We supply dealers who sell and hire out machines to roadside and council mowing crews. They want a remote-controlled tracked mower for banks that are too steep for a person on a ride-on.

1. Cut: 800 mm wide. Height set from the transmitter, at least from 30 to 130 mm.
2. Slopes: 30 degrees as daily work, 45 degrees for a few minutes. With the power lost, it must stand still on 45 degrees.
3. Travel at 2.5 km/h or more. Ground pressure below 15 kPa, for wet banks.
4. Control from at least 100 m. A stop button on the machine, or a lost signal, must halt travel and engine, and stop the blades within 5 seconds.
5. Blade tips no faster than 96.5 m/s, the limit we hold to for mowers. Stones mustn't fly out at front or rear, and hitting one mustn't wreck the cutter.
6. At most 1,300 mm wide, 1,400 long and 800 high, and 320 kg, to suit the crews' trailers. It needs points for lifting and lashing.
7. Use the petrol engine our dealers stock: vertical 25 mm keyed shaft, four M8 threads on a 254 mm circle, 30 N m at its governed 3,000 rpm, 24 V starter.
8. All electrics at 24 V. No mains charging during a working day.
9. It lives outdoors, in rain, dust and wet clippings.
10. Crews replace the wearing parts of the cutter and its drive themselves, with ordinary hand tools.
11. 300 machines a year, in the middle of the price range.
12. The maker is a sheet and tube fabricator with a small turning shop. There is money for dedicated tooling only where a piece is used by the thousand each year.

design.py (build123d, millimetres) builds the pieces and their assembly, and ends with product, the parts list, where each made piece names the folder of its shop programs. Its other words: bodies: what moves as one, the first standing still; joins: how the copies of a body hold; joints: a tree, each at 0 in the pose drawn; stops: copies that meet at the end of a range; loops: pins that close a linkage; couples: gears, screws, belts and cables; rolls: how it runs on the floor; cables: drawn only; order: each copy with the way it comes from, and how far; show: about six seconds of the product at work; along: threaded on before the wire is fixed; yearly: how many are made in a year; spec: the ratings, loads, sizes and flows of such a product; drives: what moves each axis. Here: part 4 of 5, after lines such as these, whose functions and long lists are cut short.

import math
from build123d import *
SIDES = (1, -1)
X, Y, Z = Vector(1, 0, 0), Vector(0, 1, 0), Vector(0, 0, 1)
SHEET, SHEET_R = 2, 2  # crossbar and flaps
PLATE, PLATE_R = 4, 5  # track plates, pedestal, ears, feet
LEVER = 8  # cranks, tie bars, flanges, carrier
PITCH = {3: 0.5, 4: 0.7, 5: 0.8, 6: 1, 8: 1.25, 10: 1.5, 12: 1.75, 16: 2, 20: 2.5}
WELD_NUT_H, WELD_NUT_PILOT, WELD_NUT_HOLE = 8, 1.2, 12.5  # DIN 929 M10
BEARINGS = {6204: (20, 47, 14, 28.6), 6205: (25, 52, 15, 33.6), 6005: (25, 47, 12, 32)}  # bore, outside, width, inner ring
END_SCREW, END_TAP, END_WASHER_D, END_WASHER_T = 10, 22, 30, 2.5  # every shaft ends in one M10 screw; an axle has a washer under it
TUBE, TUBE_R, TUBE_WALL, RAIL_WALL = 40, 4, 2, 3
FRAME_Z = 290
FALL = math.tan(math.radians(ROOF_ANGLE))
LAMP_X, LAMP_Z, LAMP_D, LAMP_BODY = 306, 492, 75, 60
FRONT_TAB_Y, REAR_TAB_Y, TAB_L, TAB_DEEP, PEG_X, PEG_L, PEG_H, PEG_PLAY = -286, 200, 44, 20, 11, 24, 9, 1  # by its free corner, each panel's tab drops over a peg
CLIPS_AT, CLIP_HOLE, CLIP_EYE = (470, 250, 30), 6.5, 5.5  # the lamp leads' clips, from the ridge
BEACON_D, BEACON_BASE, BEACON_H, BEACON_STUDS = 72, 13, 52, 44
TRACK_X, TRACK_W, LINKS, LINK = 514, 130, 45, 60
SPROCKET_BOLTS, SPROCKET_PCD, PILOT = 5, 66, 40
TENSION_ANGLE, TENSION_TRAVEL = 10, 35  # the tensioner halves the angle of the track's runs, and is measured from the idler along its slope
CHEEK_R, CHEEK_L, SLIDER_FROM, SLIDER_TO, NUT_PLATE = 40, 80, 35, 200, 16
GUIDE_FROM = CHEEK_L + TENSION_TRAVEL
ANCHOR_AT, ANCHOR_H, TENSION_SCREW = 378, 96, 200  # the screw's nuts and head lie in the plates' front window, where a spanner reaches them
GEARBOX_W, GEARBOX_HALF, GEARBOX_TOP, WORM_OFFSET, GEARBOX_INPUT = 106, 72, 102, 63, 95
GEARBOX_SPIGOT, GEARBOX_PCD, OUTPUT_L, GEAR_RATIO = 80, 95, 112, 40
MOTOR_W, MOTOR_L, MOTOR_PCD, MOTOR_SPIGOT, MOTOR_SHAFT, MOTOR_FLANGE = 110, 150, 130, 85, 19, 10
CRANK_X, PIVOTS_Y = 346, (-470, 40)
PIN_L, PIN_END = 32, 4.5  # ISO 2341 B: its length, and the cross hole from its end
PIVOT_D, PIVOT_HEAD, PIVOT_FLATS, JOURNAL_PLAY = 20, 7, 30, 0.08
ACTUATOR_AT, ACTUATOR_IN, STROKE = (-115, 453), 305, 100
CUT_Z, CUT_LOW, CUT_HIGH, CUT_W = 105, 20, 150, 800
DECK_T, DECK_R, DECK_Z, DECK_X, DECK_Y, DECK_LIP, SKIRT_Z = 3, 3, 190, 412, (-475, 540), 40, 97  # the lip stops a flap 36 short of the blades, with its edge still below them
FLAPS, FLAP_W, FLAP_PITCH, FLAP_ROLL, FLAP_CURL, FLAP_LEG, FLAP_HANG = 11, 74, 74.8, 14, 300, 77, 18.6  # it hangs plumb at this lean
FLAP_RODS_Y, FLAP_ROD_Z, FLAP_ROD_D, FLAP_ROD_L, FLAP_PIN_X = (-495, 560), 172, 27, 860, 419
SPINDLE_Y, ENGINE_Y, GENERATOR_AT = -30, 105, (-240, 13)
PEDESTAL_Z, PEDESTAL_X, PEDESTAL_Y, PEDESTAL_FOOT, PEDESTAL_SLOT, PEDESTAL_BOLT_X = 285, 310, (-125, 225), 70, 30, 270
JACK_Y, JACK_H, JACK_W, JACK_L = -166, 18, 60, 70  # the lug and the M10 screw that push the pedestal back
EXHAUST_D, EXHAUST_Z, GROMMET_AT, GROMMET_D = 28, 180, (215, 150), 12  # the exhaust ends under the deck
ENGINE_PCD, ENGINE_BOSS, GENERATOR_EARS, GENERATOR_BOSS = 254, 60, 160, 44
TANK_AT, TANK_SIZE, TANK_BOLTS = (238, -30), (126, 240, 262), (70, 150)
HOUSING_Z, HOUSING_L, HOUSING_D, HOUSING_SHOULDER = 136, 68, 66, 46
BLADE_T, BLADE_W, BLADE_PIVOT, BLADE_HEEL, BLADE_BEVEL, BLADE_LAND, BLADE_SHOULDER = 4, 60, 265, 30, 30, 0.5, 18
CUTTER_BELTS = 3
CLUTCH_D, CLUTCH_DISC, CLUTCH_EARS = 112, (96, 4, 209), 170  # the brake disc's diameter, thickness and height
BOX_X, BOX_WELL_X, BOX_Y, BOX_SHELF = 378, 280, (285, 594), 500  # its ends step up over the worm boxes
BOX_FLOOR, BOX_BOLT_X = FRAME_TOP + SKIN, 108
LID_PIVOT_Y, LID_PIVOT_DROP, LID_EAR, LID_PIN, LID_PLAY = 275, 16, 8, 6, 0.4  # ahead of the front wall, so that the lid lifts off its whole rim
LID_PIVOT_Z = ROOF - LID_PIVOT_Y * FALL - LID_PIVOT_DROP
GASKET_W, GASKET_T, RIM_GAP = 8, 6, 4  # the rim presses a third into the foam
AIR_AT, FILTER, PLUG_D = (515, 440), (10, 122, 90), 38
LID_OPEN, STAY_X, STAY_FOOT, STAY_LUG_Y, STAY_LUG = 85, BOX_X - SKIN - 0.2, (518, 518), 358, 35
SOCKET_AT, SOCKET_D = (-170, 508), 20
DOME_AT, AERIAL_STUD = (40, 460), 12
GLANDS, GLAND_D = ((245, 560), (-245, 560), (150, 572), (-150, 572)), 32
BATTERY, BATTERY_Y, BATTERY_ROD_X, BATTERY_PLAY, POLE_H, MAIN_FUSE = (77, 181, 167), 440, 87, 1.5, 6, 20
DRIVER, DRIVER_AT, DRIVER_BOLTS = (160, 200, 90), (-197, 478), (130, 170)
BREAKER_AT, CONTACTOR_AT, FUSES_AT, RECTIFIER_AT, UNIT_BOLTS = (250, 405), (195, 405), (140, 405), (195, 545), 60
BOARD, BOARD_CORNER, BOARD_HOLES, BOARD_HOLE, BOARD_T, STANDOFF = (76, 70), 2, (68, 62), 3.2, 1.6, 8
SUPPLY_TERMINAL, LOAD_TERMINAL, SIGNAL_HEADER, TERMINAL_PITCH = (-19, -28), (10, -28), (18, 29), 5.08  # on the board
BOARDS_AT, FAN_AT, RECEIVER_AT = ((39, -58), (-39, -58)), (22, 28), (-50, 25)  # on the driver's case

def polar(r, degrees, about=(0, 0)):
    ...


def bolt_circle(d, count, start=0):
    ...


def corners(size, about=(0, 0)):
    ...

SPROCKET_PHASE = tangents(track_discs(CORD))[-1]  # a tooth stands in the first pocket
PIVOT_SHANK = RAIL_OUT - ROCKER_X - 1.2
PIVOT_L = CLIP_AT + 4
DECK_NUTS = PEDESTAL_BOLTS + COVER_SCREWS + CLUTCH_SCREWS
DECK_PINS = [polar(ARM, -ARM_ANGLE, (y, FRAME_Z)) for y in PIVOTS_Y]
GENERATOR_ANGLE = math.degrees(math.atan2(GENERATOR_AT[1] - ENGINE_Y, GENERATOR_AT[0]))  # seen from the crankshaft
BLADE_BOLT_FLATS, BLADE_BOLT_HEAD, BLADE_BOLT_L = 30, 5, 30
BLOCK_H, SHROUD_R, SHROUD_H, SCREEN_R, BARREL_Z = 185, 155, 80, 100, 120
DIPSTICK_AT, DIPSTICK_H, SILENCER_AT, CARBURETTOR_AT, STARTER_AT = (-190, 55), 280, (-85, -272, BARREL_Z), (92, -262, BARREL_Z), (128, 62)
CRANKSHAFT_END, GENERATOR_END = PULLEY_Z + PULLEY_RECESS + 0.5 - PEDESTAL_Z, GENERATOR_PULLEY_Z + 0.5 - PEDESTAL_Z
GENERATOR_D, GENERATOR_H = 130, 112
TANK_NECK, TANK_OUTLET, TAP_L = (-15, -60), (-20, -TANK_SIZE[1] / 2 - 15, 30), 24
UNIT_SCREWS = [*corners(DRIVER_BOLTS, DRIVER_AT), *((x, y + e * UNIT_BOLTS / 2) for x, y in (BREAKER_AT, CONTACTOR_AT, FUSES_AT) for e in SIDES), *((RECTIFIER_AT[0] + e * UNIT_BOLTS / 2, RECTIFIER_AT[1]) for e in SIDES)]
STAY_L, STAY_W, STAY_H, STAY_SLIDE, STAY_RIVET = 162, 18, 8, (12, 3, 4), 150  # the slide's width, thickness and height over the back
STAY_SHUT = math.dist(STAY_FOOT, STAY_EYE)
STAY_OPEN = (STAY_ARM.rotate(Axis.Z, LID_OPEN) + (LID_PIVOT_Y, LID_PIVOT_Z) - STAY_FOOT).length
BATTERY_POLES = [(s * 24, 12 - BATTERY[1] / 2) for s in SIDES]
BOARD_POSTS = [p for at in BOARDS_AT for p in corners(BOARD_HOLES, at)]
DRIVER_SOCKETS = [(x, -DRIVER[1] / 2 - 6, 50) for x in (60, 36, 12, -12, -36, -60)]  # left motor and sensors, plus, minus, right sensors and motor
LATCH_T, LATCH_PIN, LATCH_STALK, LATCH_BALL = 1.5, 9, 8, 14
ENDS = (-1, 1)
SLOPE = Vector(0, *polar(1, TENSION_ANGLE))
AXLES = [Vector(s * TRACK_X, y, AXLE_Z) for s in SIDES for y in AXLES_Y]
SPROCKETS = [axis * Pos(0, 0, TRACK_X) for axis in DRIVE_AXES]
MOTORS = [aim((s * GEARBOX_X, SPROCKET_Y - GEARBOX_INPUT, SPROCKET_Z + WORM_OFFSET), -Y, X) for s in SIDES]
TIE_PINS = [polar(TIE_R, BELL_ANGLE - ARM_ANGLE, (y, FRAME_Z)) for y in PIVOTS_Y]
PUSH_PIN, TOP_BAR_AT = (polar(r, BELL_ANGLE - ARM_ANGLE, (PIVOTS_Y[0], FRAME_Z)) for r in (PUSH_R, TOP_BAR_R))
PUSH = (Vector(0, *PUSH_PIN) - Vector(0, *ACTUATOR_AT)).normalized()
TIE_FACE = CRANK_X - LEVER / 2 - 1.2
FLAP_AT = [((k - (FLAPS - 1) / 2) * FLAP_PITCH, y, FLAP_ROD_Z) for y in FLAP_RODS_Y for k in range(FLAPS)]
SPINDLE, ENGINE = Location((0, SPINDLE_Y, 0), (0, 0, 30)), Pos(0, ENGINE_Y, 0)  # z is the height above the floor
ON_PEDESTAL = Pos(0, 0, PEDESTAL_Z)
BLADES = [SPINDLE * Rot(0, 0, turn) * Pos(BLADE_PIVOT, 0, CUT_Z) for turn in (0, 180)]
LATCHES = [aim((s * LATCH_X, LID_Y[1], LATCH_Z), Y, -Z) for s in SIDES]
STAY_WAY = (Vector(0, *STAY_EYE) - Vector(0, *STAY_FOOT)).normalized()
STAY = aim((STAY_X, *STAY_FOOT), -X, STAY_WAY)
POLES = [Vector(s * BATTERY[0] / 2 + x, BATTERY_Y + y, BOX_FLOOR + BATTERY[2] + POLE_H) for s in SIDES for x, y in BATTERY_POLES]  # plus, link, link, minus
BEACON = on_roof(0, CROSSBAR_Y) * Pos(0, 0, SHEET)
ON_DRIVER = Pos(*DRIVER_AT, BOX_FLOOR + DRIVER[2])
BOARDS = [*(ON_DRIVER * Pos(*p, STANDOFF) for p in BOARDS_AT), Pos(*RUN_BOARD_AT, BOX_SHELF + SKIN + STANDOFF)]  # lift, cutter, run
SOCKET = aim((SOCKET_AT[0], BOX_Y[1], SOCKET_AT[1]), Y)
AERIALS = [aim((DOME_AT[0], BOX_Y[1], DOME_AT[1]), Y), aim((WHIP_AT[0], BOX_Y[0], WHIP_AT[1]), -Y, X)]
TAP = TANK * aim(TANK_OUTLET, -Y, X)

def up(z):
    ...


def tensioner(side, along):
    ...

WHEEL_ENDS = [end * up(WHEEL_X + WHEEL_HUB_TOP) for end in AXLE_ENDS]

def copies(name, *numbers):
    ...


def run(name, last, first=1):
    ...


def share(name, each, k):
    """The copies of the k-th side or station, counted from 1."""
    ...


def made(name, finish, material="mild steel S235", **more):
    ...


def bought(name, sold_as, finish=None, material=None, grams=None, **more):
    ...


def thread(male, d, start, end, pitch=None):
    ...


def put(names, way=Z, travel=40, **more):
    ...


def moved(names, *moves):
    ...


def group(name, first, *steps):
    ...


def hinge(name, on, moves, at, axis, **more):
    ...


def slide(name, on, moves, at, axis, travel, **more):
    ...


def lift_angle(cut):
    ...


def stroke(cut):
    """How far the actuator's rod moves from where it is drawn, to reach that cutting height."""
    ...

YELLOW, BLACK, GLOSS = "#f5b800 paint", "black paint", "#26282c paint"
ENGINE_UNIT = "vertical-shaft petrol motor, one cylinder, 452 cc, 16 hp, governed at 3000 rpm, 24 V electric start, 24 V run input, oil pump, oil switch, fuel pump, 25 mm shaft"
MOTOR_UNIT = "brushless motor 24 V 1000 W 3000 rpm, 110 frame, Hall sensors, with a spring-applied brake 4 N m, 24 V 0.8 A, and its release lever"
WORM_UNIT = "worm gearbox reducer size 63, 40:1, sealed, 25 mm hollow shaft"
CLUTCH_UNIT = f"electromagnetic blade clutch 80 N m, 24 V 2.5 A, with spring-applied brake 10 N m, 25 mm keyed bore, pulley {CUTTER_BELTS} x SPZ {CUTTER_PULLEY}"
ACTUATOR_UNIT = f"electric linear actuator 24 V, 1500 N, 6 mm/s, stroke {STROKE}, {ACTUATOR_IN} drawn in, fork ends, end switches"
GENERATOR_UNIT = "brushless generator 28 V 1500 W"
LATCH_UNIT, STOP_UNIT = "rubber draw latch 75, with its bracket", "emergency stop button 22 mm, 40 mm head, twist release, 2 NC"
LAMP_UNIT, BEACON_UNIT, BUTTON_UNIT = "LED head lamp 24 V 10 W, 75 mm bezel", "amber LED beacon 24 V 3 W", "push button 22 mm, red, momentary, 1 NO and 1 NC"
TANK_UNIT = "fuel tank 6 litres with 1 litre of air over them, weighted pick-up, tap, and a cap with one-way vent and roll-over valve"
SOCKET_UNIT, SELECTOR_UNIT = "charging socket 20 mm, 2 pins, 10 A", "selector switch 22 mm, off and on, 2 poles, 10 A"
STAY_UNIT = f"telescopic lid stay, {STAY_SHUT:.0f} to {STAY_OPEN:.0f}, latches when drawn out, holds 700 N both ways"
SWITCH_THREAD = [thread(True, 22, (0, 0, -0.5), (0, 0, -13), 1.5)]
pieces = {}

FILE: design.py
for entry in (
    *(made(name, YELLOW) for name in ("Bumper", "Side rail", "Cross rail", "Gearbox plate", "Outer track plate", "Inner track plate", "Stub", "Gusset", "Anchor", "Panel peg", "Crossbar")),
    made("Stub flange", YELLOW, "structural steel S355"),
    *(made(name, YELLOW, "steel DC01") for name in ("Left front panel", "Right front panel", "Left rear panel", "Right rear panel")),
    *(made(name, GLOSS, "steel DC01") for name in ("Hood", "Lid", "Box shell", "Box front", "Left box end", "Right box end")),
    *(made(name, GLOSS) for name in ("Foot", "Post", "Front top rail", "Rear top rail", "Battery frame", "Stay lug")),
    made("Belt cover", BLACK, "steel DC01"),
    *(made(name, BLACK) for name in ("Guide bar", "Guide side", "Slider", "Idler cheek", "Rocker shaft", "Top bar", "Front crank", "Rear crank", "Crank hub", "Tie bar", "Deck", "Deck lug", "Flap ear", "Flap rod", "Pedestal", "Battery bar",
                                     "Left actuator bracket", "Right actuator bracket", "Spindle beam", "Flap stop")),
    made("Jack lug", BLACK, threads=[thread(False, 10, (0, 0, 0), (0, -LEVER, 0))]),
    made("Nut plate", BLACK, threads=[thread(False, 16, (0, 0, 0), (0, 0, NUT_PLATE))]),
    *(made(name, BLACK, "structural steel S355") for name in ("Bearing tube", "Sprocket boss", "Spindle housing", "Carrier")),
    *(made(name, "zinc steel", "steel C45") for name in ("Axle", "Drive shaft", "Sprocket hub", "Spindle", "Cutter hub", "End plate")),
    *(made(name, "zinc steel") for name in ("Rail sleeve", "Bumper sleeve", "Drive spacer")),
    *(made(name, "aluminium", "aluminium 6061-T6") for name in ("Engine pulley", "Generator pulley")),
    made("Flap", "#55585c paint", "steel DC01"),
    made("Sprocket", BLACK, "wear steel 450 HB"),
    made("Blade", "blackened steel", "alloy steel 42CrMo4"),
    made("Pivot pin", "zinc steel", "steel C45", threads=[thread(True, PIVOT_D, (0, 0, -PIVOT_SHANK), (0, 0, 2 - TUBE), 1.5)]),
    made("Blade bolt", "zinc steel", "alloy steel 42CrMo4", threads=[thread(True, 12, (0, 0, BLADE_BOLT_L), (0, 0, 10))]),
    made("Wheel", "#38393c plastic", "PA6-GF30"),
    made("Cap", "#38393c plastic", "PP"),
    made("Relay board", "green plastic", "FR4"),
    bought("Track", f"rubber track {TRACK_W} x {LINK} x {LINKS}, steel cores and cords", "#46474a rubber", "rubber", 12500, flexible=True),
    bought("Cutter belt", "cogged V-belt XPZ 630, one of a matched set", "black rubber", "rubber", 42, flexible=True),
    bought("Generator belt", "cogged V-belt XPZ 800", "black rubber", "rubber", 53, flexible=True),
    bought("Worm box", WORM_UNIT, BLACK, "aluminium", 3700, threads=[*(thread(False, 8, (*p, s * GEARBOX_W / 2), (*p, s * (GEARBOX_W / 2 - 16))) for s in SIDES for p in bolt_circle(GEARBOX_PCD, 4, 45)),
                                                                     *(thread(False, 8, (GEARBOX_INPUT, WORM_OFFSET + y, z), (GEARBOX_INPUT - 12, WORM_OFFSET + y, z)) for y, z in bolt_circle(MOTOR_PCD, 4, 45))]),
    bought("Worm wheel", WORM_UNIT, "bronze", "bronze on a steel hollow shaft", 1800),
    bought("Worm", WORM_UNIT, "bright steel", "hardened steel", 700),
    bought("Motor stator", MOTOR_UNIT, BLACK, "aluminium, iron and copper", 3900),
    bought("Motor rotor", MOTOR_UNIT, "bright steel", "steel and magnets", 1600),
    bought("Motor brake", MOTOR_UNIT, BLACK, "steel and copper", 1100),
    bought("Clutch field", CLUTCH_UNIT, "zinc steel", "steel and copper", 1200),
    bought("Clutch rotor", CLUTCH_UNIT, "blackened steel", "steel", 3000),
    bought("Actuator housing", ACTUATOR_UNIT, BLACK, "aluminium and zinc", 900),
    bought("Actuator rod", ACTUATOR_UNIT, "chrome", "stainless steel", 350),
    bought("Crankcase", ENGINE_UNIT, "#4a4c50 paint", "aluminium", 17500, threads=[thread(False, 8, (*p, 0), (*p, 22)) for p in bolt_circle(ENGINE_PCD, 4, 45)]),
    bought("Engine shroud", ENGINE_UNIT, "black plastic", "PA6-GF30", 1600),
    bought("Fan screen", ENGINE_UNIT, "#3a3a3c plastic", "PA6-GF30", 250),
    bought("Silencer", ENGINE_UNIT, "blackened steel", "steel", 1900),
    bought("Oil cap", ENGINE_UNIT, "yellow plastic", "PA6", 50),
    bought("Crankshaft", ENGINE_UNIT, "bright steel", "steel", 9000, threads=[thread(False, END_SCREW, (0, 0, CRANKSHAFT_END), (0, 0, CRANKSHAFT_END + END_TAP))]),
    bought("Generator stator", GENERATOR_UNIT, "aluminium", "aluminium, iron and copper", 3000),
    bought("Generator rotor", GENERATOR_UNIT, "bright steel", "steel and magnets", 1500, threads=[thread(False, END_SCREW, (0, 0, GENERATOR_END), (0, 0, GENERATOR_END + END_TAP))]),
    bought("Fuel tank", TANK_UNIT, "black plastic", "HDPE", 750, threads=[thread(False, 6, (*p, 0), (*p, 14)) for p in corners(TANK_BOLTS)]),
    bought("Fuel cap", TANK_UNIT, "#3a3a3c plastic", "HDPE", 40),
    bought("Fuel tap", TANK_UNIT, "zinc steel", "zinc", 35),
    bought("Battery", "sealed lead-acid battery 12 V 20 Ah", "black plastic", "ABS and lead", 6000, threads=[thread(False, 5, (*p, BATTERY[2] + POLE_H), (*p, BATTERY[2] + POLE_H - 10)) for p in BATTERY_POLES]),
    bought("Main fuse", "battery terminal fuse 150 A with its M5 screw and cover", "red plastic", "ceramic, copper and PA6", 35, threads=[thread(True, 5, (0, 0, 0), (0, 0, -7))]),
    bought("Motor driver", "two-channel brushless motor driver 24 V, 2 x 60 A, 80 A peak each, with fan, two brake outputs and 5 V output", "light grey plastic", "ABS and aluminium", 1500,
           threads=[*(thread(False, 5, (*p, 0), (*p, 12)) for p in corners(DRIVER_BOLTS)), *(thread(False, 3, (*p, DRIVER[2]), (*p, DRIVER[2] - 8)) for p in BOARD_POSTS)]),
    *(bought(name, sold_as, finish, material, grams, threads=[thread(False, 5, (0, e * UNIT_BOLTS / 2, 0), (0, e * UNIT_BOLTS / 2, 12)) for e in SIDES]) for name, sold_as, finish, material, grams in (
        ("Breaker", "DC circuit breaker 125 A, 2 poles with their inputs bridged", "white plastic", "PA6", 260), ("Contactor", "DC contactor 200 A, 24 V coil", "black plastic", "PA6 and copper", 450),
        ("Fuse box", "blade fuse box, 4 ways: 10, 10, 5 and 5 A, with minus bus and through terminals", "black plastic", "PA6", 90), ("Rectifier", "three-phase rectifier and regulator 28 V 60 A", "aluminium", "aluminium", 450))),
    bought("Receiver", "2.4 GHz radio receiver, 8 channels, fail-safe, 300 m, two aerial sockets", "black plastic", "ABS", 15),
    *(bought(f"{kind} aerial", f"2.4 GHz {kind.lower()} aerial, sealed, M12 stud, with its coaxial lead", "black plastic", "ABS and brass", 25, threads=[thread(True, AERIAL_STUD, (0, 0, 0), (0, 0, -10), 1)]) for kind in ("Dome", "Whip")),
    bought("Aerial nut", "panel nut M12 x 1", "nickel", "brass", 4, threads=[thread(False, AERIAL_STUD, (0, 0, 0), (0, 0, 4), 1)]),
    bought("Lid gasket", f"self-adhesive closed-cell EPDM foam strip {GASKET_W} x {GASKET_T}, 2.2 m", "black rubber", "foam", 15),
    bought("Air filter", "open-cell foam filter mat 10 thick, cut to size, with a self-adhesive rim", "dark grey rubber", "foam", 4),
    bought("Shaft plug", f"hole plug {PLUG_D} mm, flat head, panel 1.5", "black plastic", "PA6", 3),
    bought("Grommet", f"snap-in nylon grommet for a {GROMMET_D} mm hole, {PLATE} mm panel", "black plastic", "PA6", 0.5),
    bought("Display", "battery voltage display 24 V, snap-in", "light grey plastic", "ABS", 25),
    bought("Stop body", STOP_UNIT, "yellow plastic", "PA6", 14, threads=SWITCH_THREAD),
    bought("Stop head", STOP_UNIT, "red plastic", "PA6", 14),
    bought("Selector", SELECTOR_UNIT, "black plastic", "PA6", 20, threads=SWITCH_THREAD),
    bought("Button body", BUTTON_UNIT, "black plastic", "PA6", 12, threads=SWITCH_THREAD),
    bought("Button head", BUTTON_UNIT, "red plastic", "PC", 3),
    bought("Switch nut", "fixing ring M22 x 1.5", "grey plastic", "PA6", 4, threads=[thread(False, 22, (0, 0, 0), (0, 0, 6), 1.5)]),
    *(bought(f"{name} contacts", unit, "grey plastic", "PA6", 28) for name, unit in (("Stop", STOP_UNIT), ("Selector", SELECTOR_UNIT), ("Button", BUTTON_UNIT))),
    bought("Charge socket", SOCKET_UNIT, "black plastic", "PA6 and brass", 19, threads=[thread(True, SOCKET_D, (0, 0, 0), (0, 0, -16), 1)]),
    bought("Socket nut", "panel nut M20 x 1", "nickel", "brass", 5, threads=[thread(False, SOCKET_D, (0, 0, 0), (0, 0, 4), 1)]),
    bought("Lamp body", LAMP_UNIT, "chrome", "aluminium", 150, threads=[thread(True, LAMP_BODY, (0, 0, 0), (0, 0, -26), 1.5)]),
    bought("Lamp lens", LAMP_UNIT, "clear", "glass", 28),
    bought("Lamp nut", "lamp ring nut M60 x 1.5", "aluminium", "aluminium", 16, threads=[thread(False, LAMP_BODY, (0, 0, 0), (0, 0, 6), 1.5)]),
    bought("Beacon base", BEACON_UNIT, "black plastic", "ABS", 50, threads=[thread(True, 4, (s * BEACON_STUDS / 2, 0, 0), (s * BEACON_STUDS / 2, 0, -12)) for s in SIDES]),
    bought("Beacon lens", BEACON_UNIT, "#ff9a10 plastic", "PC", 28),
    bought("Latch bracket", LATCH_UNIT, "zinc steel", "zinc steel", 13),
    bought("Latch strap", LATCH_UNIT, "black rubber", "rubber EPDM", 8, flexible=True),
    bought("Latch keeper", "keeper for a rubber draw latch 75", "blackened steel", "zinc steel", 14),
    bought("End washer", "large or penny washer ISO7093 M10, 30 x 2.5, zinc steel", "zinc steel", "zinc steel", 12),
    bought("Eye bolt", "eye bolt M10 x 55, long shank, zinc-plated", "zinc steel", "forged steel C15E", 115, threads=[thread(True, 10, (0, 0, 0), (0, 0, -55))]),
    bought("Tube plug", "tube end plug or cap, plug for tube 40 x 40 x 1-2.5", "black plastic", "polyethylene", 9),
    bought("Gland", "split cable gland M32 x 1.5 with an insert for up to four cables", "black plastic", "PA6", 24, threads=[thread(True, GLAND_D, (0, 0, 0), (0, 0, -10), 1.5)]),
    bought("Gland nut", "gland locknut M32 x 1.5", "black plastic", "PA6", 5.5, threads=[thread(False, GLAND_D, (0, 0, 0), (0, 0, 7), 1.5)]),
    bought("Cable clip", "push-in cable clip for a 5 mm lead, hole 6.5, wall 3", "black plastic", "PA6", 0.6),
    bought("Stay body", STAY_UNIT, "zinc steel", "zinc steel", 110),
    bought("Stay slide", STAY_UNIT, "zinc steel", "zinc steel", 48),
    bought("Deck nut", "hexagon weld nut M10, DIN 929, unplated", "blackened steel", "steel C10C", 10, threads=[thread(False, 10, (0, 0, -WELD_NUT_PILOT), (0, 0, WELD_NUT_H))]),
    bought("Pivot bush", "flanged plain bush 16 x 18 x 17, flange 24, plastic", "dark grey plastic", "filled pa6 with solid lubricant", 1.6),
    bought("Tie bush", "flanged plain bush 10 x 12 x 7, flange 18, plastic", "dark grey plastic", "filled pa6 with solid lubricant", 0.6),
    bought("Deck bush", "plain bush 10 x 12 x 8, wrapped bronze with grease pockets", "bronze", "phosphor bronze", 2.4),
    bought("Generator bolt", "cup head bolt with a short square neck M8 x 25, ISO 8678, class 8.8, zinc plated", "zinc steel", "steel, class 8.8", 14, threads=[thread(True, 8, (0, 0, -25), (0, 0, -5))]),
    bought("Tie screw", "shoulder screw 10 x 10, M8, ISO 7379, 12.9", "blackened steel", "alloy steel 12.9", 21, threads=[thread(True, 8, (0, 0, 0), (0, 0, -13))]),
    bought("Circlip", "shaft circlip DIN 471 16 x 1, groove 15.2 x 1.1", "blackened spring steel", "spring steel", 0.8),
    bought("Lift pin", "clevis pin ISO2341 B 10 x 32, 3.2 mm cross hole, zinc-plated", "zinc steel", "free-cutting steel", 26),
    bought("Lid pin", "clevis pin ISO2341 B 6 x 12, 1.6 mm cross hole, zinc-plated", "zinc steel", "free-cutting steel", 4),
    *(bought(name, f"split pin {size}, DIN 94, legs opened", "zinc steel", "mild steel") for name, size in (("Lift split pin", "3.2 x 20"), ("Lid split pin", "1.6 x 12"))),
    bought("Rod pin", "slotted spring pin 5 x 40, DIN 1481", "blackened spring steel", "spring steel", 3.8),
    *(bought(name, f"parallel key DIN6885 A {size}, steel C45", "bright steel", "steel C45", grams) for name, size, grams in (("Drive key", "8 x 7 x 50", 21), ("Hub key", "8 x 7 x 22", 9), ("Pulley key", "8 x 7 x 32", 13), ("Generator key", "6 x 6 x 20", 5))),
    bought("Standoff", "hexagon standoff M3 x 8, male-female, brass", "brass", "brass", 1.8, threads=[thread(True, 3, (0, 0, 0), (0, 0, -6)), thread(False, 3, (0, 0, STANDOFF), (0, 0, STANDOFF - 6))]),
    *(bought(name, f"hex flange bolt M6 x {length}, class 8.8, zinc plated, DIN 6921", "zinc steel", "steel, class 8.8", grams, threads=[thread(True, 6, (0, 0, -1), (0, 0, -length))])
      for name, length, grams in (("Panel screw", 35, 12), ("Crossbar screw", 35, 12), ("Tank screw", 16, 8.2))),
    *(bought(f"{name} bearing {ring_name}", "sealed ball bearing {}-2RS C3, {} x {} x {}".format(size, *BEARINGS[size]), "bright steel", "bearing steel", grams)
      for name, size, masses in (("Wheel", 6204, (74, 32)), ("Spindle", 6205, (86, 42)), ("Sprocket", 6005, (52, 26))) for ring_name, grams in zip(("outer", "inner"), masses)),
    bought("End screw", "hex bolt M10 x 20, class 8.8, zinc plated, with a thread-locking patch to DIN 267-28", "zinc steel", "steel, class 8.8", 23, threads=[thread(True, END_SCREW, (0, 0, -1), (0, 0, -20))]),
    *(bought(name, standard) for standard, names in {
        "ISO4017 M8x20": ("Motor screw", "Worm box screw", "Engine screw", "Ear bolt"), "ISO4017 M8x55": ("Foot bolt", "Box bolt"), "ISO4017 M8x60": ("Bracket bolt",),
        "ISO4017 M10x16": ("Cover screw", "Clutch screw"), "ISO4017 M10x20": ("Carrier screw", "Pedestal bolt"), f"ISO4017 M10x{JACK_L}": ("Jack screw",), f"ISO4017 M16x{TENSION_SCREW}": ("Tension screw",),
        "ISO7380 M8x25": ("Sprocket screw",), "ISO7380 M5x12": ("Unit screw",), "ISO7380 M3x6": ("Board screw",), "ROD M6x200": ("Battery rod",),
        "ISO10511 M4": ("Beacon nut",), "ISO7040 M6": ("Battery nut",), "ISO7040 M8": ("Foot nut", "Box nut", "Bracket nut", "Generator nut", "Ear nut"), "ISO7040 M10": ("Eye nut",),
        "ISO7040 M12": ("Blade nut",), "ISO4035 M8": ("Tie nut",), "ISO4035 M16": ("Thrust nut",), "ISO4035 M20x1.5": ("Pivot nut",), "ISO7089 M10": ("Pedestal washer", "Lift washer"), "ISO7089 M6": ("Lid washer",),
        "ISO4032 M3": ("Standoff nut",), "ISO4032 M10": ("Jack nut",), "RIVET 4x3": ("Latch rivet",)}.items() for name in names),
):
    pieces.update(entry)

bodies, joints, joins, loops, couples, drives, stops, road_wheels = {"frame": []}, [], [], [], [], [], [], []
HANDS = [(1, 1, "left"), (2, -1, "right")]  # number, side, name


def join(how, *pairs):
    joins.extend([a, b, how] for a, others in pairs for b in ([others] if isinstance(others, str) else others))


def lift_pin(*numbers):
    return [copy for name in ("Lift pin", "Lift washer", "Lift split pin") for copy in copies(name, *numbers)]


def shaft_end(*numbers):
    return copies("End plate", *numbers) + copies("End screw", *(len(WHEEL_ENDS) + k for k in numbers))


# Welds are MIG; the weld nuts are projection welded. The track frames are welded to the main frame in a jig; then each gearbox plate and its sprocket boss are bored in one line.
# The pivot nuts, and all screws that end in a tapped hole or a weld nut and have no locking patch or nut, are set with medium threadlocker.
join("weld", *((f"Side rail-{n}", [*run("Bumper", 2), *run("Cross rail", 2), f"Gearbox plate-{n}", *share("Panel peg", 2, n), *share("Stub flange", 2, n)]) for n in (1, 2)))
join("press", *((f"Tube plug-{k + 1}", f"Bumper-{k % 2 + 1}") for k in range(4)), *((f"Tube plug-{k + 4}", f"Stub-{k}") for k in range(1, 5)))

for n, s, side in HANDS:
    plates, (front, rear) = [f"Outer track plate-{n}", f"Inner track plate-{n}"], (2 * n - 1, 2 * n)
    join("weld", (f"Post-{front}", [f"Foot-{front}", f"Front top rail-{n}"]), (f"Post-{rear}", [f"Foot-{rear}", f"Rear top rail-{n}"]), (f"Front top rail-{n}", f"Rear top rail-{n}"))
    join("weld", *((plate, [*share("Stub", 2, n), *share("Bearing tube", 5, n)[1:], *share("Guide bar", 2, n), f"Anchor-{n}"]) for plate in plates), (plates[0], f"Sprocket boss-{n}"), *((f"Stub-{k}", f"Stub flange-{k}") for k in (front, rear)))
    join("weld", *((gusset, [f"Stub-{k}", f"Stub flange-{k}", plates[1]]) for k in (front, rear) for gusset in share("Gusset", 2, k)))
    join("weld", *((cheek, [f"Slider-{n}", f"Bearing tube-{5 * n - 4}"]) for cheek in share("Idler cheek", 2, n)), (f"Slider-{n}", f"Nut plate-{n}"), *((strip, share("Guide bar", 2, n)) for strip in share("Guide side", 2, n)))
    join("snap", (f"Front top rail-{n}", share("Cable clip", len(CLIPS_AT), n)))
    join("press", (f"Sprocket boss-{n}", f"Cap-{20 + n}"))

    # Track drive: motor, worm, worm wheel, keyed shaft, hub, sprocket, track. 3.18 N m x 40 x 0.73 = 93 N m at 75 rpm, which is 3 km/h.
    # Level grass asks 12 N m a side, a climb of 30 degrees 85, and one of 45 degrees 114, for some minutes.
    # The worm runs backward at 63 %: on 45 degrees the machine puts 1.7 N m on each motor, whose spring brake holds 4 N m whenever it has no current.
    bodies[f"{side} sprocket"] = [*(f"{name}-{n}" for name in ("Worm wheel", "Drive shaft", "Drive spacer", "Sprocket hub", "Sprocket", "Sprocket bearing inner")), *share("Drive key", 2, n), *share("Sprocket screw", SPROCKET_BOLTS, n), *shaft_end(front, rear)]
    bodies[f"{side} rotor"] = [f"Motor rotor-{n}", f"Worm-{n}"]
    joints += [hinge(f"{side} track", "frame", f"{side} sprocket", SPROCKETS[n - 1].position, X), hinge(f"{side} motor", "frame", f"{side} rotor", MOTORS[n - 1].position, Y)]
    couples.append({"follows": f"{side} motor", "drive": f"{side} track", "ratio": GEAR_RATIO, "between": [f"Worm-{n}", f"Worm wheel-{n}"], "unit": True})
    drives.append({"joint": f"{side} track", "by": [f"Motor stator-{n}", f"Motor rotor-{n}"], "rated": 93, "peak": 150, "speed": 450, "brake": True})

    # Tensioner: the screw stands in its anchor and moves the idler's fork; run tight against the anchor, its two nuts lock it.
    # The range ends at a new track's length; the fork can follow a stretched one 14 further
    bodies[f"{side} idler fork"] = [f"Slider-{n}", f"Nut plate-{n}", *share("Idler cheek", 2, n), f"Bearing tube-{5 * n - 4}", *share("Wheel bearing outer", 2, 5 * n - 4)]
    bodies[f"{side} tension screw"] = [f"Tension screw-{n}", *share("Thrust nut", 2, n)]
    joints += [slide(f"{side} idler slide", "frame", f"{side} idler fork", tensioner(s, GUIDE_FROM).position, SLOPE, [0, TENSION_TRAVEL]),
               hinge(f"{side} tensioner", "frame", f"{side} tension screw", tensioner(s, ANCHOR_AT).position, SLOPE, range=[-360 * TENSION_TRAVEL / PITCH[16], 0], holds_by=[f"Tension screw-{n}", f"Nut plate-{n}"])]
    couples.append({"follows": f"{side} idler slide", "drive": f"{side} tensioner", "ratio": -PITCH[16] / 360, "between": [f"Nut plate-{n}", f"Tension screw-{n}"]})
    stops.append({"joint": f"{side} idler slide", "at": TENSION_TRAVEL, "between": [f"Idler cheek-{front}", f"Guide side-{front}"]})

    for k in range(1, 6):
        axle, name = 5 * (n - 1) + k, f"{side} idler" if k == 1 else f"{side} wheel {k - 1}"
        bodies[name] = [f"Axle-{axle}", *(copy for piece in ("Wheel bearing inner", "Wheel", "End washer", "End screw", "Cap") for copy in share(piece, 2, axle))]
        joints.append(hinge(name, f"{side} idler fork" if k == 1 else "frame", name, AXLES[axle - 1], X))
        couples.append({"follows": name, "drive": f"{side} track", "between": [f"Wheel-{2 * axle}", f"Sprocket-{n}"], "belt": f"Track-{n}"})
        road_wheels += [[name, f"Wheel-{2 * axle}"]] * (k in (2, 5))
        join("press", (f"Bearing tube-{axle}", f"Wheel bearing outer-{2 * axle - 1}"), (f"Axle-{axle}", share("Wheel bearing inner", 2, axle)), *zip(share("Wheel", 2, axle), share("Cap", 2, axle)))

# Lift: two actuators push the front rocker; tie bars take the rear cranks along; the deck hangs on all four arms.
# Its 100 kg ask 720 N of each actuator, whose end switches lie at cutting heights of 20 and 150.
bodies["rocker"] = ["Rocker shaft-1", "Top bar-1", *run("Front crank", 2), *copies("Pivot bush", 1, 4), *copies("Deck bush", 1, 3), *copies("Tie screw", 1, 3), *copies("Tie nut", 1, 3)]
bodies["deck"] = ["Deck-1", *run("Deck lug", 8), *run("Flap ear", 4), *run("Ear bolt", 8), *run("Ear nut", 8), *run("Flap rod", 2), *run("Rod pin", 4), *lift_pin(1, 2, 5, 6),
                  "Spindle beam-1", *run("Flap stop", 2), "Spindle housing-1", *run("Spindle bearing outer", 2), "Clutch field-1", *run("Clutch screw", 2), *run("Deck nut", len(DECK_NUTS)),
                  "Pedestal-1", "Grommet-1", *run("Pedestal washer", 4), *run("Pedestal bolt", 4), "Jack lug-1", "Jack screw-1", "Jack nut-1",
                  "Crankcase-1", "Engine shroud-1", "Fan screen-1", "Silencer-1", "Oil cap-1", *run("Engine screw", 4), "Generator stator-1", *run("Generator bolt", 2), *run("Generator nut", 2),
                  "Fuel tank-1", "Fuel cap-1", "Fuel tap-1", *run("Tank screw", 4), *run("Cutter belt", CUTTER_BELTS), "Generator belt-1", *run("Belt cover", 2), *run("Cover screw", 4)]
joints += [hinge("lift", "frame", "rocker", (0, PIVOTS_Y[0], FRAME_Z), X, range=[round(lift_angle(CUT_LOW), 1), round(lift_angle(CUT_HIGH), 1)]), hinge("deck swing", "rocker", "deck", (CRANK_X, *DECK_PINS[0]), X)]
join("weld", *((f"Front crank-{n}", ["Rocker shaft-1", "Top bar-1"]) for n in (1, 2)), ("Spindle beam-1", "Spindle housing-1"),
     ("Deck-1", [*run("Deck lug", 8), *run("Deck nut", len(DECK_NUTS)), *run("Flap stop", 2), "Jack lug-1", "Spindle beam-1", "Spindle housing-1"]))
join("snap", ("Pedestal-1", "Grommet-1"))
join("press", ("Rocker shaft-1", copies("Pivot bush", 1, 4)), *((f"Flap rod-{k}", share("Rod pin", 2, k)) for k in (1, 2)))
for n, s, side in HANDS:
    crank, tie, housing, rod = (f"{side} {name}" for name in ("rear crank", "tie bar", "actuator", "actuator rod"))
    bodies[crank] = [f"Rear crank-{n}", f"Crank hub-{n}", *share("Pivot bush", 3, n)[1:], f"Deck bush-{2 * n}", f"Tie screw-{2 * n}", f"Tie nut-{2 * n}"]
    bodies[tie] = [f"Tie bar-{n}", *share("Tie bush", 2, n)]
    bodies[housing] = [f"Actuator housing-{n}", *lift_pin(4 * n)]
    bodies[rod] = [f"Actuator rod-{n}", *lift_pin(4 * n - 1)]
    joints += [hinge(crank, "frame", crank, (s * CRANK_X, PIVOTS_Y[1], FRAME_Z), X), hinge(tie, "rocker", tie, (s * (TIE_FACE - LEVER / 2), *TIE_PINS[0]), X),
               hinge(f"{housing} swing", "frame", housing, (s * CRANK_X, *ACTUATOR_AT), X),
               slide(housing, housing, rod, (s * CRANK_X, *PUSH_PIN), PUSH, [round(stroke(CUT_LOW), 1), round(stroke(CUT_HIGH), 1)])]
    loops += [{"between": pair, "at": at, "axis": list(X)} for pair, at in (([crank, "deck"], [s * CRANK_X, *DECK_PINS[1]]), ([tie, crank], [s * (TIE_FACE - LEVER / 2), *TIE_PINS[1]]), ([rod, "rocker"], [s * CRANK_X, *PUSH_PIN]))]
    drives.append({"joint": housing, "by": [f"Actuator housing-{n}", f"Actuator rod-{n}"], "rated": 1500, "peak": 1500, "speed": 6})
    join("weld", (f"Rear crank-{n}", f"Crank hub-{n}"))
    join("press", (f"Crank hub-{n}", share("Pivot bush", 3, n)[1:]), (f"Tie bar-{n}", share("Tie bush", 2, n)), *zip((f"Front crank-{n}", f"Rear crank-{n}"), share("Deck bush", 2, n)))
    join("snap", (f"Circlip-{n}", f"Pivot pin-{2 * n}"))

# Cutter: at its governed 3000 rpm the crankshaft turns the generator at 3280 and the clutch's pulley at 2160, which gives 90 m/s at the blades' tips.
# Off load it may run up to 3200 rpm, which gives 96.5 m/s.
# Without current the clutch lets go, and its 10 N m brake stops the rotor's 0.14 kg m2 in 3.4 s. The three belts are good for over 11 kW, of the engine's 9.4.
bodies["crankshaft"] = ["Crankshaft-1", "Pulley key-2", "Engine pulley-1", *shaft_end(7)]
bodies["cutter"] = ["Spindle-1", *run("Spindle bearing inner", 2), "Hub key-1", "Pulley key-1", "Cutter hub-1", "Carrier-1", *run("Carrier screw", 4), *run("Blade bolt", 2), *run("Blade nut", 2), "Clutch rotor-1", *shaft_end(5, 6)]
bodies["generator"] = ["Generator rotor-1", "Generator key-1", "Generator pulley-1", *shaft_end(8)]
joints += [hinge("engine", "deck", "crankshaft", (0, ENGINE_Y, PEDESTAL_Z), -Z), hinge("cutter", "deck", "cutter", (0, SPINDLE_Y, HOUSING_Z + HOUSING_L / 2), -Z), hinge("generator", "deck", "generator", (*GENERATOR_AT, PEDESTAL_Z), -Z)]
couples += [{"follows": "cutter", "drive": "engine", "between": ["Clutch rotor-1", "Engine pulley-1"], "belt": "Cutter belt-1"},
            {"follows": "generator", "drive": "engine", "between": ["Generator pulley-1", "Engine pulley-1"], "belt": "Generator belt-1"}]
drives.append({"joint": "engine", "by": ["Crankcase-1", "Crankshaft-1"], "rated": 30, "peak": 33, "speed": 18000})
join("press", ("Spindle housing-1", "Spindle bearing outer-2"), ("Spindle-1", run("Spindle bearing inner", 2)))
for n in (1, 2):
    bodies[f"blade {n}"] = [f"Blade-{n}"]
    joints.append(hinge(f"blade {n}", "cutter", f"blade {n}", (BLADES[n - 1] * up(BLADE_T / 2)).position, Z))
for n, centre in enumerate(FLAP_AT, 1):
    bodies[f"flap {n}"] = [f"Flap-{n}"]
    joints.append(hinge(f"flap {n}", "deck", f"flap {n}", centre, X, slack=True))

# Box, lid and latches
UNLATCHED = {"left latch": 90, "right latch": 90}
CONTACTS = ["Stop contacts-1", "Selector contacts-1", "Button contacts-1"]
bodies["lid"] = ["Lid-1", "Lid gasket-1", *run("Latch bracket", 2), *run("Latch rivet", 4), "Stop body-1", "Stop head-1", "Selector-1", "Button body-1", "Button head-1", *run("Switch nut", 3), *CONTACTS, "Display-1",
                 "Stay lug-1", "Lid pin-3", "Lid split pin-3"]
bodies["stay body"], bodies["stay slide"] = ["Stay body-1"], ["Stay slide-1"]
for n, s, side in HANDS:
    bodies[f"{side} latch"] = [f"Latch strap-{n}"]
    joints.append(hinge(f"{side} latch", "lid", f"{side} latch", (LATCHES[n - 1] * up(LATCH_PIN)).position, X, range=[0, 90], holds_by=[f"Latch strap-{n}", f"Latch keeper-{n}"]))
STAY_PIN = (STAY * Pos(STAY_SHUT, 0, STAY_SLIDE[2] + STAY_SLIDE[1] / 2)).position
joints += [hinge("lid", "frame", "lid", (0, LID_PIVOT_Y, LID_PIVOT_Z), X, range=[0, LID_OPEN], after=UNLATCHED, holds_by=["Stay body-1", "Stay slide-1"]),
           hinge("stay swing", "frame", "stay body", (STAY * up(3)).position, X),
           slide("stay", "stay body", "stay slide", STAY_PIN, STAY_WAY, [0, round(STAY_OPEN - STAY_SHUT, 1)], after=UNLATCHED)]
loops.append({"between": ["stay slide", "lid"], "at": list(STAY_PIN), "axis": list(X)})
stops.append({"joint": "lid", "at": LID_OPEN, "between": ["Stay slide-1", "Stay body-1"]})
join("weld", *((f"{hand} box end-1", ["Box shell-1", "Box front-1"]) for hand in ("Left", "Right")), ("Box shell-1", ["Box front-1", "Battery frame-1"]), ("Lid-1", "Stay lug-1"))
join("rests", *((battery, "Box shell-1") for battery in run("Battery", 2)))  # inside their frame, with the bar drawn down on them by its two rods
join("snap", ("Lid-1", "Display-1"), ("Left box end-1", "Shaft plug-1"), ("Right box end-1", "Shaft plug-2"))
join("glue", ("Lid-1", "Lid gasket-1"), ("Left box end-1", "Air filter-1"), ("Right box end-1", "Air filter-2"))  # by their adhesive backs
join("glue", ("Receiver-1", "Motor driver-1"))  # by a pad of foam tape, which isn't drawn
join("glue", *zip(run("Lamp body", 2), run("Lamp lens", 2)))  # sealed by their maker


def axle_steps(axle):
    return [put(f"Axle-{axle}", X, 80), *(step for k, e in ((2 * axle - 1, 1), (2 * axle, -1)) for step in (
        put([f"Wheel bearing outer-{k}", f"Wheel bearing inner-{k}"], e * X), *(put(f"{name}-{k}", e * X) for name in ("Wheel", "End washer", "End screw", "Cap"))))]


def end_steps(k, way):
    return [put(copy, way) for copy in shaft_end(k)]


def pin_steps(k, s):
    return [put(f"Lift pin-{k}", s * X, PIN_L + 2), put(f"Lift washer-{k}", -s * X, 12), {"put": [f"Lift split pin-{k}"], "in_place": "opened"}]


order = [{"put": ["Side rail-1"]}, put(run("Cross rail", 2)), put("Side rail-2", -X), put(run("Bumper", 2), Z, 50), put(run("Gearbox plate", 2)), put(run("Panel peg", 4))]
for n, s, side in HANDS:
    out = s * X
    order += [
        group(f"{side} guide", f"Guide bar-{2 * n - 1}", put(share("Guide side", 2, n)), put(f"Guide bar-{2 * n}")),
        group(f"{side} track frame", f"Inner track plate-{n}", put(share("Stub", 2, n), -out, 70), put(share("Stub flange", 2, n), -out), put(share("Gusset", 4, n), Z, 70), put(share("Bearing tube", 5, n)[1:], out),
              put(f"@{side} guide", out), put(f"Anchor-{n}", out), put(f"Outer track plate-{n}", out), put(f"Sprocket boss-{n}", out)),
        put(f"@{side} track frame", out)]
order += [put(run("Rail sleeve", 4)), put(run("Bumper sleeve", 12))]
order += [group("rocker", "Rocker shaft-1", put("Front crank-1", X), put("Top bar-1", -X), put("Front crank-2", -X), put("Pivot bush-1", X), put("Pivot bush-4", -X), put(copies("Deck bush", 1, 3), X, 15)), put("@rocker", Z, 100)]
for n, s, side in HANDS:
    out, (_, outer_bush, inner_bush) = s * X, share("Pivot bush", 3, n)
    order += [
        put(share("Pivot nut", 2, n), Z), put(f"Pivot pin-{2 * n - 1}", out, 100), moved(f"Pivot pin-{2 * n}", out * (PIVOT_L + 3), Z * 120),
        group(f"{side} rear crank", f"Crank hub-{n}", put(f"Rear crank-{n}", -out), put(outer_bush, out), put(inner_bush, -out), put(f"Deck bush-{2 * n}", out, 15)),
        put(f"@{side} rear crank", -out, 45), put(f"Circlip-{n}", -out, 10),
        put(f"{side.capitalize()} actuator bracket-1"), put(share("Bracket bolt", 2, n), Z, 65), put(share("Bracket nut", 2, n), -Z, 20),
        group(f"{side} tie bar", f"Tie bar-{n}", put(share("Tie bush", 2, n), out)), put(f"@{side} tie bar", -out), put(share("Tie screw", 2, n), -out), put(share("Tie nut", 2, n), out, 10)]
for n, s, side in HANDS:
    out, (front, rear) = s * X, (2 * n - 1, 2 * n)
    phase = Vector(0, *polar(1, SPROCKET_PHASE))
    order += [
        group(f"{side} gearmotor", [f"Worm box-{n}", f"Worm wheel-{n}", f"Worm-{n}"], put([f"Motor stator-{n}", f"Motor rotor-{n}", f"Motor brake-{n}"], -Y, 50), put(share("Motor screw", 4, n), -Y)),
        put(f"@{side} gearmotor", -out), put(share("Worm box screw", 4, n), out),
        group(f"{side} fork", f"Slider-{n}", put(f"Nut plate-{n}", SLOPE), put(f"Idler cheek-{front}", X), put(f"Idler cheek-{rear}", -X), put(f"Bearing tube-{5 * n - 4}", X, 70), *axle_steps(5 * n - 4)),
        put(f"Tension screw-{n}", SLOPE, TENSION_SCREW + 5), put(f"Thrust nut-{front}", -SLOPE, 270), put(f"Thrust nut-{rear}", -SLOPE, 270), put(f"@{side} fork", -SLOPE, 110),
        put(share("Tube plug", 2, n + 2), out), *(step for axle in range(5 * n - 3, 5 * n + 1) for step in axle_steps(axle)),
        group(f"{side} sprocket", f"Sprocket hub-{n}", put(f"Sprocket-{n}", out), put(share("Sprocket screw", SPROCKET_BOLTS, n), out)),
        moved(f"Drive spacer-{n}", out * 5, Z * 120), put(f"@{side} sprocket", Z, 200),
        group(f"{side} drive shaft", f"Drive shaft-{n}", put(share("Drive key", 2, n), phase), *end_steps(front, -out)),
        put(f"@{side} drive shaft", -out, 250), put([f"Sprocket bearing outer-{n}", f"Sprocket bearing inner-{n}"], out), *end_steps(rear, out), put(f"Cap-{20 + n}", out),
        {"put": [f"Track-{n}"], "in_place": "wound"}]  # endless: it is pulled on from the side, with the tensioner slack and the outer discs off
cutter_key = (SPINDLE * Pos(1, 0)).position - SPINDLE.position
order += [
    group("rotor", "Cutter hub-1", put("Carrier-1", -Z), put(run("Carrier screw", 4), -Z), put(run("Blade", 2), -Z), put(run("Blade bolt", 2), -Z), put(run("Blade nut", 2))),
    group("power unit", "Pedestal-1", put(["Crankcase-1", "Engine shroud-1", "Fan screen-1", "Silencer-1", "Oil cap-1", "Crankshaft-1"], Z, 110), put(run("Engine screw", 4), -Z),
          put("Pulley key-2", X, 15), put("Engine pulley-1", -Z, 60), *end_steps(7, -Z),
          put(["Generator stator-1", "Generator rotor-1"], Z, 50), put(run("Generator bolt", 2), -Z), put(run("Generator nut", 2)),
          put("Generator key-1", (*polar(1, GENERATOR_ANGLE), 0), 15), put("Generator pulley-1", -Z), *end_steps(8, -Z), {"put": ["Generator belt-1"], "in_place": "wound"},
          put(["Fuel tank-1", "Fuel cap-1", "Fuel tap-1"]), put(run("Tank screw", 4), -Z), put("Grommet-1")),
    group("jack", "Jack screw-1", put("Jack nut-1", Y, JACK_L)),
    group("deck", "Deck-1", put(run("Deck lug", 8)), put(run("Deck nut", len(DECK_NUTS)), -Z), put("Spindle beam-1", -Z, 100), put("Spindle housing-1", Z, 60), put(run("Flap stop", 2)), put("Jack lug-1"),
          put(run("Flap ear", 4), Z, 100), *(step for n, s, _ in HANDS for step in (put(share("Ear bolt", 4, n), s * X), put(share("Ear nut", 4, n), -s * X))),
          put("Spindle-1", Z, 100),
          put(["Spindle bearing outer-1", "Spindle bearing inner-1"], -Z, 50), put(["Spindle bearing outer-2", "Spindle bearing inner-2"], Z, 60), put(["Hub key-1", "Pulley key-1"], cutter_key, 15),
          put(["Clutch field-1", "Clutch rotor-1"], Z, 60), put(run("Clutch screw", 2)), *end_steps(6, Z), put("@rotor", -Z, 50), *end_steps(5, -Z),
          put("@power unit", Z, 80), {"put": run("Cutter belt", CUTTER_BELTS), "in_place": "wound"}, put("@jack", -Y, 60), put(run("Pedestal washer", 4), Z, 120), put(run("Pedestal bolt", 4), Z, 120),  # the endless belts go on with the pedestal slid forward
          put(run("Belt cover", 2)), put(run("Cover screw", 4)),
          *(step for k, e in ((1, -1), (2, 1)) for step in (put(share("Flap", FLAPS, k), e * Y, 60), put(f"Flap rod-{k}", X, FLAP_ROD_L))), put(run("Rod pin", 4))),
    put("@deck", -Z, 600)]
for n, s, side in HANDS:
    order += [*pin_steps(4 * n - 3, s), *pin_steps(4 * n - 2, s), moved([f"Actuator housing-{n}", f"Actuator rod-{n}"], (0, 19, 30), Z * 80), *pin_steps(4 * n - 1, s), *pin_steps(4 * n, s)]
LID_UP = Vector(0, FALL, 1)

order += [
    group("lid", "Lid-1", put("Stay lug-1", -LID_UP), put("Lid gasket-1", -LID_UP, 60), put(["Stay body-1", "Stay slide-1"], -LID_UP), put("Lid pin-3", X, 30), {"put": ["Lid split pin-3"], "in_place": "opened"},
          put(["Stop body-1", "Stop head-1"], LID_UP), put("Selector-1", LID_UP), put(["Button body-1", "Button head-1"], LID_UP),
          put(run("Switch nut", 3), -LID_UP), put(CONTACTS, -LID_UP), put("Display-1", LID_UP)),
    group("driver", "Motor driver-1", put(run("Standoff", 8)), put(run("Relay board", 2)), put(run("Board screw", 8)), put("Receiver-1")),
    group("box", "Box shell-1", put("Left box end-1", X), put("Right box end-1", -X), put("Box front-1", -Y), put("Battery frame-1", Z, 340), put(run("Gland", 4), -Y), put(run("Gland nut", 4), Y), put("Charge socket-1", Y), put("Socket nut-1", -Y),
          put("Dome aerial-1", Y), put("Aerial nut-1", -Y), put("Whip aerial-1", -Y), put("Aerial nut-2", Y), *(step for n, s, _ in HANDS for step in (put(f"Shaft plug-{n}", -s * X), put(f"Air filter-{n}", s * X))),
          put(run("Standoff", 12, 9), Z, 140), put(run("Standoff nut", 4), -Z), put("Relay board-3", Z, 140), put(run("Board screw", 12, 9), Z, 140),
          put("@driver", Z, 340), put(["Breaker-1", "Contactor-1", "Fuse box-1", "Rectifier-1"], Z, 340), put(run("Unit screw", len(UNIT_SCREWS)), -Z)),
    put("@box", Z, 340), put(run("Box bolt", 4), Z, 340), put(run("Box nut", 4), -Z, 20),
    put("Battery-1", Z, 340), put("Battery-2", Z, 340), put(run("Battery rod", 2), Z, 340), moved(copies("Battery nut", 1, 3), -Z * 60, Y * 200), put("Battery bar-1", Z, 170), put(copies("Battery nut", 2, 4), Z, 170), put("Main fuse-1", Z, 170),
    put("@lid", LID_UP, 120), put(run("Lid washer", 2), -Z, 20), put("Lid washer-3", X), put("Lid washer-4", -X), put("Lid pin-1", X), put("Lid pin-2", -X), put("Lid pin-4", X), {"put": copies("Lid split pin", 1, 2, 4), "in_place": "opened"},
    put(run("Latch keeper", 2), Y), put(run("Latch rivet", 8, 5), Y), *(put([f"Latch bracket-{n}", f"Latch strap-{n}"], Y) for n in (1, 2)), put(run("Latch rivet", 4), Y)]
for n, s, side in HANDS:
    order += [group(f"{side} arch", f"Front top rail-{n}", put(f"Rear top rail-{n}", Y), put(share("Post", 2, n), -Z), put(share("Foot", 2, n), -Z), put(share("Cable clip", len(CLIPS_AT), n), (0, FALL, -1))), put(f"@{side} arch", Z, 400)]
order += [
    put(run("Foot bolt", 4), Z, 60), put(run("Foot nut", 4), -Z, 20), put(copies("Tube plug", 1, 2), X), put(copies("Tube plug", 3, 4), -X),
    group("hood", "Hood-1", *(put([f"Lamp body-{n}", f"Lamp lens-{n}"], -Y, 50) for n in (1, 2)), put(run("Lamp nut", 2), Y, 50)), put("@hood", (0, -1, 0.5), 150),
    *(step for n, s, side in HANDS for step in (*(moved(f"{side.capitalize()} {end} panel-1", Z * 7, s * X * (TAB_DEEP + 1), Z * 380) for end in ("front", "rear")), put(share("Panel screw", 10, n), s * X))),
    put(run("Eye bolt", 4), Z, 60), put(run("Eye nut", 4), -Z, 20),
    group("beacon bar", "Crossbar-1", put(["Beacon base-1", "Beacon lens-1"], LID_UP), put(run("Beacon nut", 2), -LID_UP)), put("@beacon bar", LID_UP), put(run("Crossbar screw", 2), LID_UP)]

# Supply rails. Every return runs to the batteries' minus pole.
#   24 V: two 12 V batteries in series -> 150 A fuse on the plus pole -> the breaker on 25 mm2, the starter (60 A for seconds) and the fuse box on 16 mm2.
#   24 V, 125 A: first pole of the breaker -> contactor -> driver (2 x 60 A, 80 A peak each), on 25 mm2.
#   28 V, 55 A: generator -> rectifier -> second pole of the breaker -> batteries. It covers a climb of 30 degrees at half speed; the batteries add the rest.
#   24 V, 10 A: fuse -> first pole of the selector -> first contact of the stop button -> lift board.
#   24 V, 10 A: fuse -> second pole of the selector -> second contact of the stop button -> contactor coil, cutter board, run board, red button, display, lamps and beacon.
#   24 V, 5 A: fuse -> charging socket. The fourth way is spare. With the selector off nothing draws current.
#   5 V, 1 A: driver -> receiver and Hall sensors. Each relay board has its own 5 V regulator. The driver feeds its fan.
# Loads and inputs
#   Track motors, 48 A each: one driver channel each, 3 x 8 mm2, and five cores for the Hall sensors.
#   Track brakes, 0.8 A each: one brake output of the driver each, 2 x 0.75 mm2. They are freed only while it drives.
#   Lift actuators, 2.5 A each: in parallel on the lift board, which reverses them, 2 x 1.5 mm2; their end switches are inside.
#   Engine harness, 5 x 1 mm2, from the cutter board: starter solenoid, blade clutch, run input and two returns.
#   Starter solenoid, 3 A: from the cutter board's first relay through the red button's break contact, or from its make contact.
#   Blade clutch, 2.5 A: from the cutter board's second relay, on from the harness's plug by 2 x 0.75 mm2. A board pulls one relay at a time, so the engine starts with the blades braked.
#   Run input, 1 A: from the run board's second relay, by a lead that joins the harness. The engine runs only while it is fed and the oil switch is content.
#   Lamps and beacon, 1 A in all: from the fuse box's through terminals, 2 x 0.75 mm2. The lid's conduit ends at these terminals too.
#   Stop button: it drops the contactor and all three boards, so that the springs brake tracks and blades, and lift and engine stop.
#   Receiver: a coaxial lead to each aerial, three-core leads to the driver and to each board; a lost signal brakes the tracks and drops every relay.
def lead(d, *stations, finish="black rubber"):
    """A cable that runs straight from station to station and rounds each corner. A station is a point on the frame, or (body, point)."""
    on, points = zip(*((s[0], Vector(s[1])) if len(tuple(s)) == 2 else ("frame", Vector(s)) for s in stations))
    ways = [(b - a).normalized() for a, b in zip(points, points[1:])]
    through = [[on[0], list(points[0]), list(ways[0])]]
    for k in range(1, len(ways)):
        back = min(5 * d * math.tan(math.radians(ways[k - 1].get_angle(ways[k])) / 2), *((points[k] - points[j]).length * 0.47 * (1 + (j in (0, len(ways)))) for j in (k - 1, k + 1)))
        through += [[on[k], list(points[k] - ways[k - 1] * back), list(ways[k - 1])], [on[k], list(points[k] + ways[k] * back), list(ways[k])]]
    return {"d": d, "finish": finish, "through": through + [[on[-1], list(points[-1]), list(ways[-1])]]}


def spot(place, x=0, y=0, z=0):
    return (place * Pos(x, y, z)).position


def through_wall(gland, x, z, straight=45):
    """Two stations, outside and inside, that take a cable through a gland at that offset from its middle."""
    return [(GLANDS[gland][0] + x, BOX_Y[0] - 5 + e * (straight + 10), GLANDS[gland][1] + z) for e in ENDS]


def plug(point, way, straight):
    """The last two stations of a cable that enters at this point from that side."""
    return [Vector(point) + way * straight, Vector(point)]


def on_floor(unit, x, y, z):
    return Vector(unit[0] + x, unit[1] + y, BOX_FLOOR + z)


def on_board(board, terminal, x=0):
    return spot(BOARDS[board], terminal[0] + x, terminal[1], BOARD_T + 4)


def on_lid(place, x, y, z):
    return "lid", spot(place, x, y, z)


def on_engine(x, y, z):
    return "deck", spot(ENGINE * ON_PEDESTAL, x, y, z)


def on_receiver(x, y, z):
    return spot(ON_DRIVER, RECEIVER_AT[0] + x, RECEIVER_AT[1] + y, z)


RED = "red rubber"
SOCKETS = [on_floor(DRIVER_AT, *p) for p in DRIVER_SOCKETS]
MINUS, FUSED = POLES[3] - Z * 2, POLES[0] + Z * MAIN_FUSE / 2
cables = [
    lead(9, POLES[1] - (7, 0, 1), POLES[2] + (7, 0, -1), finish=RED),
    lead(9, FUSED + X * MAIN_FUSE / 2, FUSED + X * 110, (BREAKER_AT[0] + 9, 325, 420), *plug(on_floor(BREAKER_AT, 9, -40, 35), -Y, 40), finish=RED),
    lead(9, *plug(on_floor(BREAKER_AT, 9, 40, 35), Y, 40)[::-1], (BREAKER_AT[0], 485, 450), *plug(on_floor(CONTACTOR_AT, 0, 12, 78), Z, 60), finish=RED),
    lead(9, *plug(on_floor(CONTACTOR_AT, 0, -12, 78), Z, 40)[::-1], (150, 338, 425), (-100, 338, 425), (SOCKETS[2].X, 328, 425), *plug(SOCKETS[2], -Y, 44), finish=RED),
    lead(9, POLES[3] - (7, 0, 1), POLES[3] - (7, 0, 1) - X * 40, (SOCKETS[3].X, 328, 465), *plug(SOCKETS[3], -Y, 44)),
    lead(7, *plug(on_floor(BREAKER_AT, -9, -40, 35), -Y, 38)[::-1], (185, 335, 385), *plug(on_floor(FUSES_AT, 0, -32, 26), Z, 48), finish=RED),
    lead(5, on_floor(RECTIFIER_AT, -43, -35, 9), on_floor(FUSES_AT, 12, 40, 9)),
    lead(6, *plug(on_floor(RECTIFIER_AT, 30, -35, 12), -Y, 25)[::-1], *plug(on_floor(BREAKER_AT, -9, 40, 12), Y, 20), finish=RED),
    lead(6, *plug(on_floor(RECTIFIER_AT, -50, -20, 12), -X, 30)[::-1], (115, 520, 510), (-63, 420, 510), *plug(MINUS + Y * 7, Y, 25)),
    # The four leads from the deck hang in loops, which have slack left at the lowest cut.
    lead(12, ("deck", (*GENERATOR_AT, PEDESTAL_Z + GENERATOR_H)), ("deck", (*GENERATOR_AT, 465)), ("deck", (-255, 90, 465)), (-250, 215, 385), (-175, 235, 470), *through_wall(3, -3.5, -4),
         (-60, 440, 545), (170, 500, 500), *plug(on_floor(RECTIFIER_AT, 0, 0, 36), Z, 90)),
    lead(7, on_engine(-40, 115, 60), on_engine(-40, 150, 60), (-215, 262, 350), (-215, 262, 440), (-135, 245, 490), *through_wall(3, 6.5, -3.5, 35), *plug(POLES[3], Z, 84)),  # the starter's return
    lead(7, on_engine(STARTER_AT[0] + 31, STARTER_AT[1], 70), on_engine(STARTER_AT[0] + 125, STARTER_AT[1], 70), (265, 245, 365), (255, 245, 450), (175, 235, 490), *through_wall(2, 4, -4),
         *plug(POLES[0] + Z * MAIN_FUSE, Z, 64), finish=RED),
    lead(6, on_engine(STARTER_AT[0], STARTER_AT[1] + 31, 110), on_engine(STARTER_AT[0], STARTER_AT[1] + 90, 110), (225, 266, 375), (225, 266, 450), (115, 266, 495), *through_wall(2, -7, 0, 30),
         (-200, 318, 520), *plug(on_board(1, LOAD_TERMINAL, -5), -Y, 45)),
    lead(5, *(("deck", p) for p in ((*polar(CLUTCH_D / 2, 30, (0, SPINDLE_Y)), DECK_Z + 8), (*polar(150, 30, (0, SPINDLE_Y)), DECK_Z + 8), (*GROMMET_AT, DECK_Z + 8), (*GROMMET_AT, PEDESTAL_Z + 100))),
         on_engine(STARTER_AT[0] + 60, STARTER_AT[1], 125), on_engine(STARTER_AT[0] + 31, STARTER_AT[1], 125)),  # the clutch's lead
    lead(4, spot(BEACON, 0, 0, -SHEET), spot(BEACON, 0, 0, -30), spot(BEACON, -70, 0, -26), spot(BEACON, -120, 10, -12), (-140, 190, 610), *through_wall(3, 6, 5.5, 25), (101, 397, 590), *plug(on_floor(FUSES_AT, -17, -8, 14), -X, 22)),
    lead(10, *(("deck", p) for p in (spot(TAP, z=TAP_L), spot(TAP, z=TAP_L + 50))), on_engine(CARBURETTOR_AT[0] + 126, CARBURETTOR_AT[1] - 82, BARREL_Z),
         on_engine(CARBURETTOR_AT[0] + 70, *CARBURETTOR_AT[1:]), on_engine(CARBURETTOR_AT[0] + 28, *CARBURETTOR_AT[1:])),  # the fuel hose, drawn without its bore and its two clips
    lead(5, *plug(spot(SOCKET, 0, 0, -16), -Y, 22)[::-1], (120, 552, 500), *plug(on_floor(FUSES_AT, 0, 40, 14), Y, 35)),
    lead(4, on_floor(FUSES_AT, 17, 28, 10), on_floor(CONTACTOR_AT, -23, 28, 10)),
    lead(2.5, *plug(on_receiver(3, 19, 8), Z, 22)[::-1], *plug(on_receiver(3, 60, 0), Z, 30)),
    lead(3, *plug(spot(AERIALS[0], z=-10), -Y, 18)[::-1], (-160, 566, 430), *plug(on_receiver(13.5, 5, 7), X, 14)),
    lead(3, *plug(spot(AERIALS[1], z=-10), Y, 30)[::-1], (-90, 330, 545), (-150, 490, 480), *plug(on_receiver(13.5, -15, 7), X, 25)),
    lead(5, *plug(on_board(1, SUPPLY_TERMINAL, -6), -Y, 22)[::-1], (-262, 372, 535), (-347, 390, 525), *plug(on_board(2, SUPPLY_TERMINAL), -Y, 25)),
    lead(4, *plug(on_board(2, LOAD_TERMINAL, 5), -Y, 20)[::-1], (-240, 415, 520), (-225, 368, 480), *plug(on_board(1, LOAD_TERMINAL, 5), -Y, 20)),
    lead(2.5, *plug(on_board(2, SIGNAL_HEADER), Z, 22)[::-1], *plug(on_receiver(-9, 19, 8), Z, 125))]
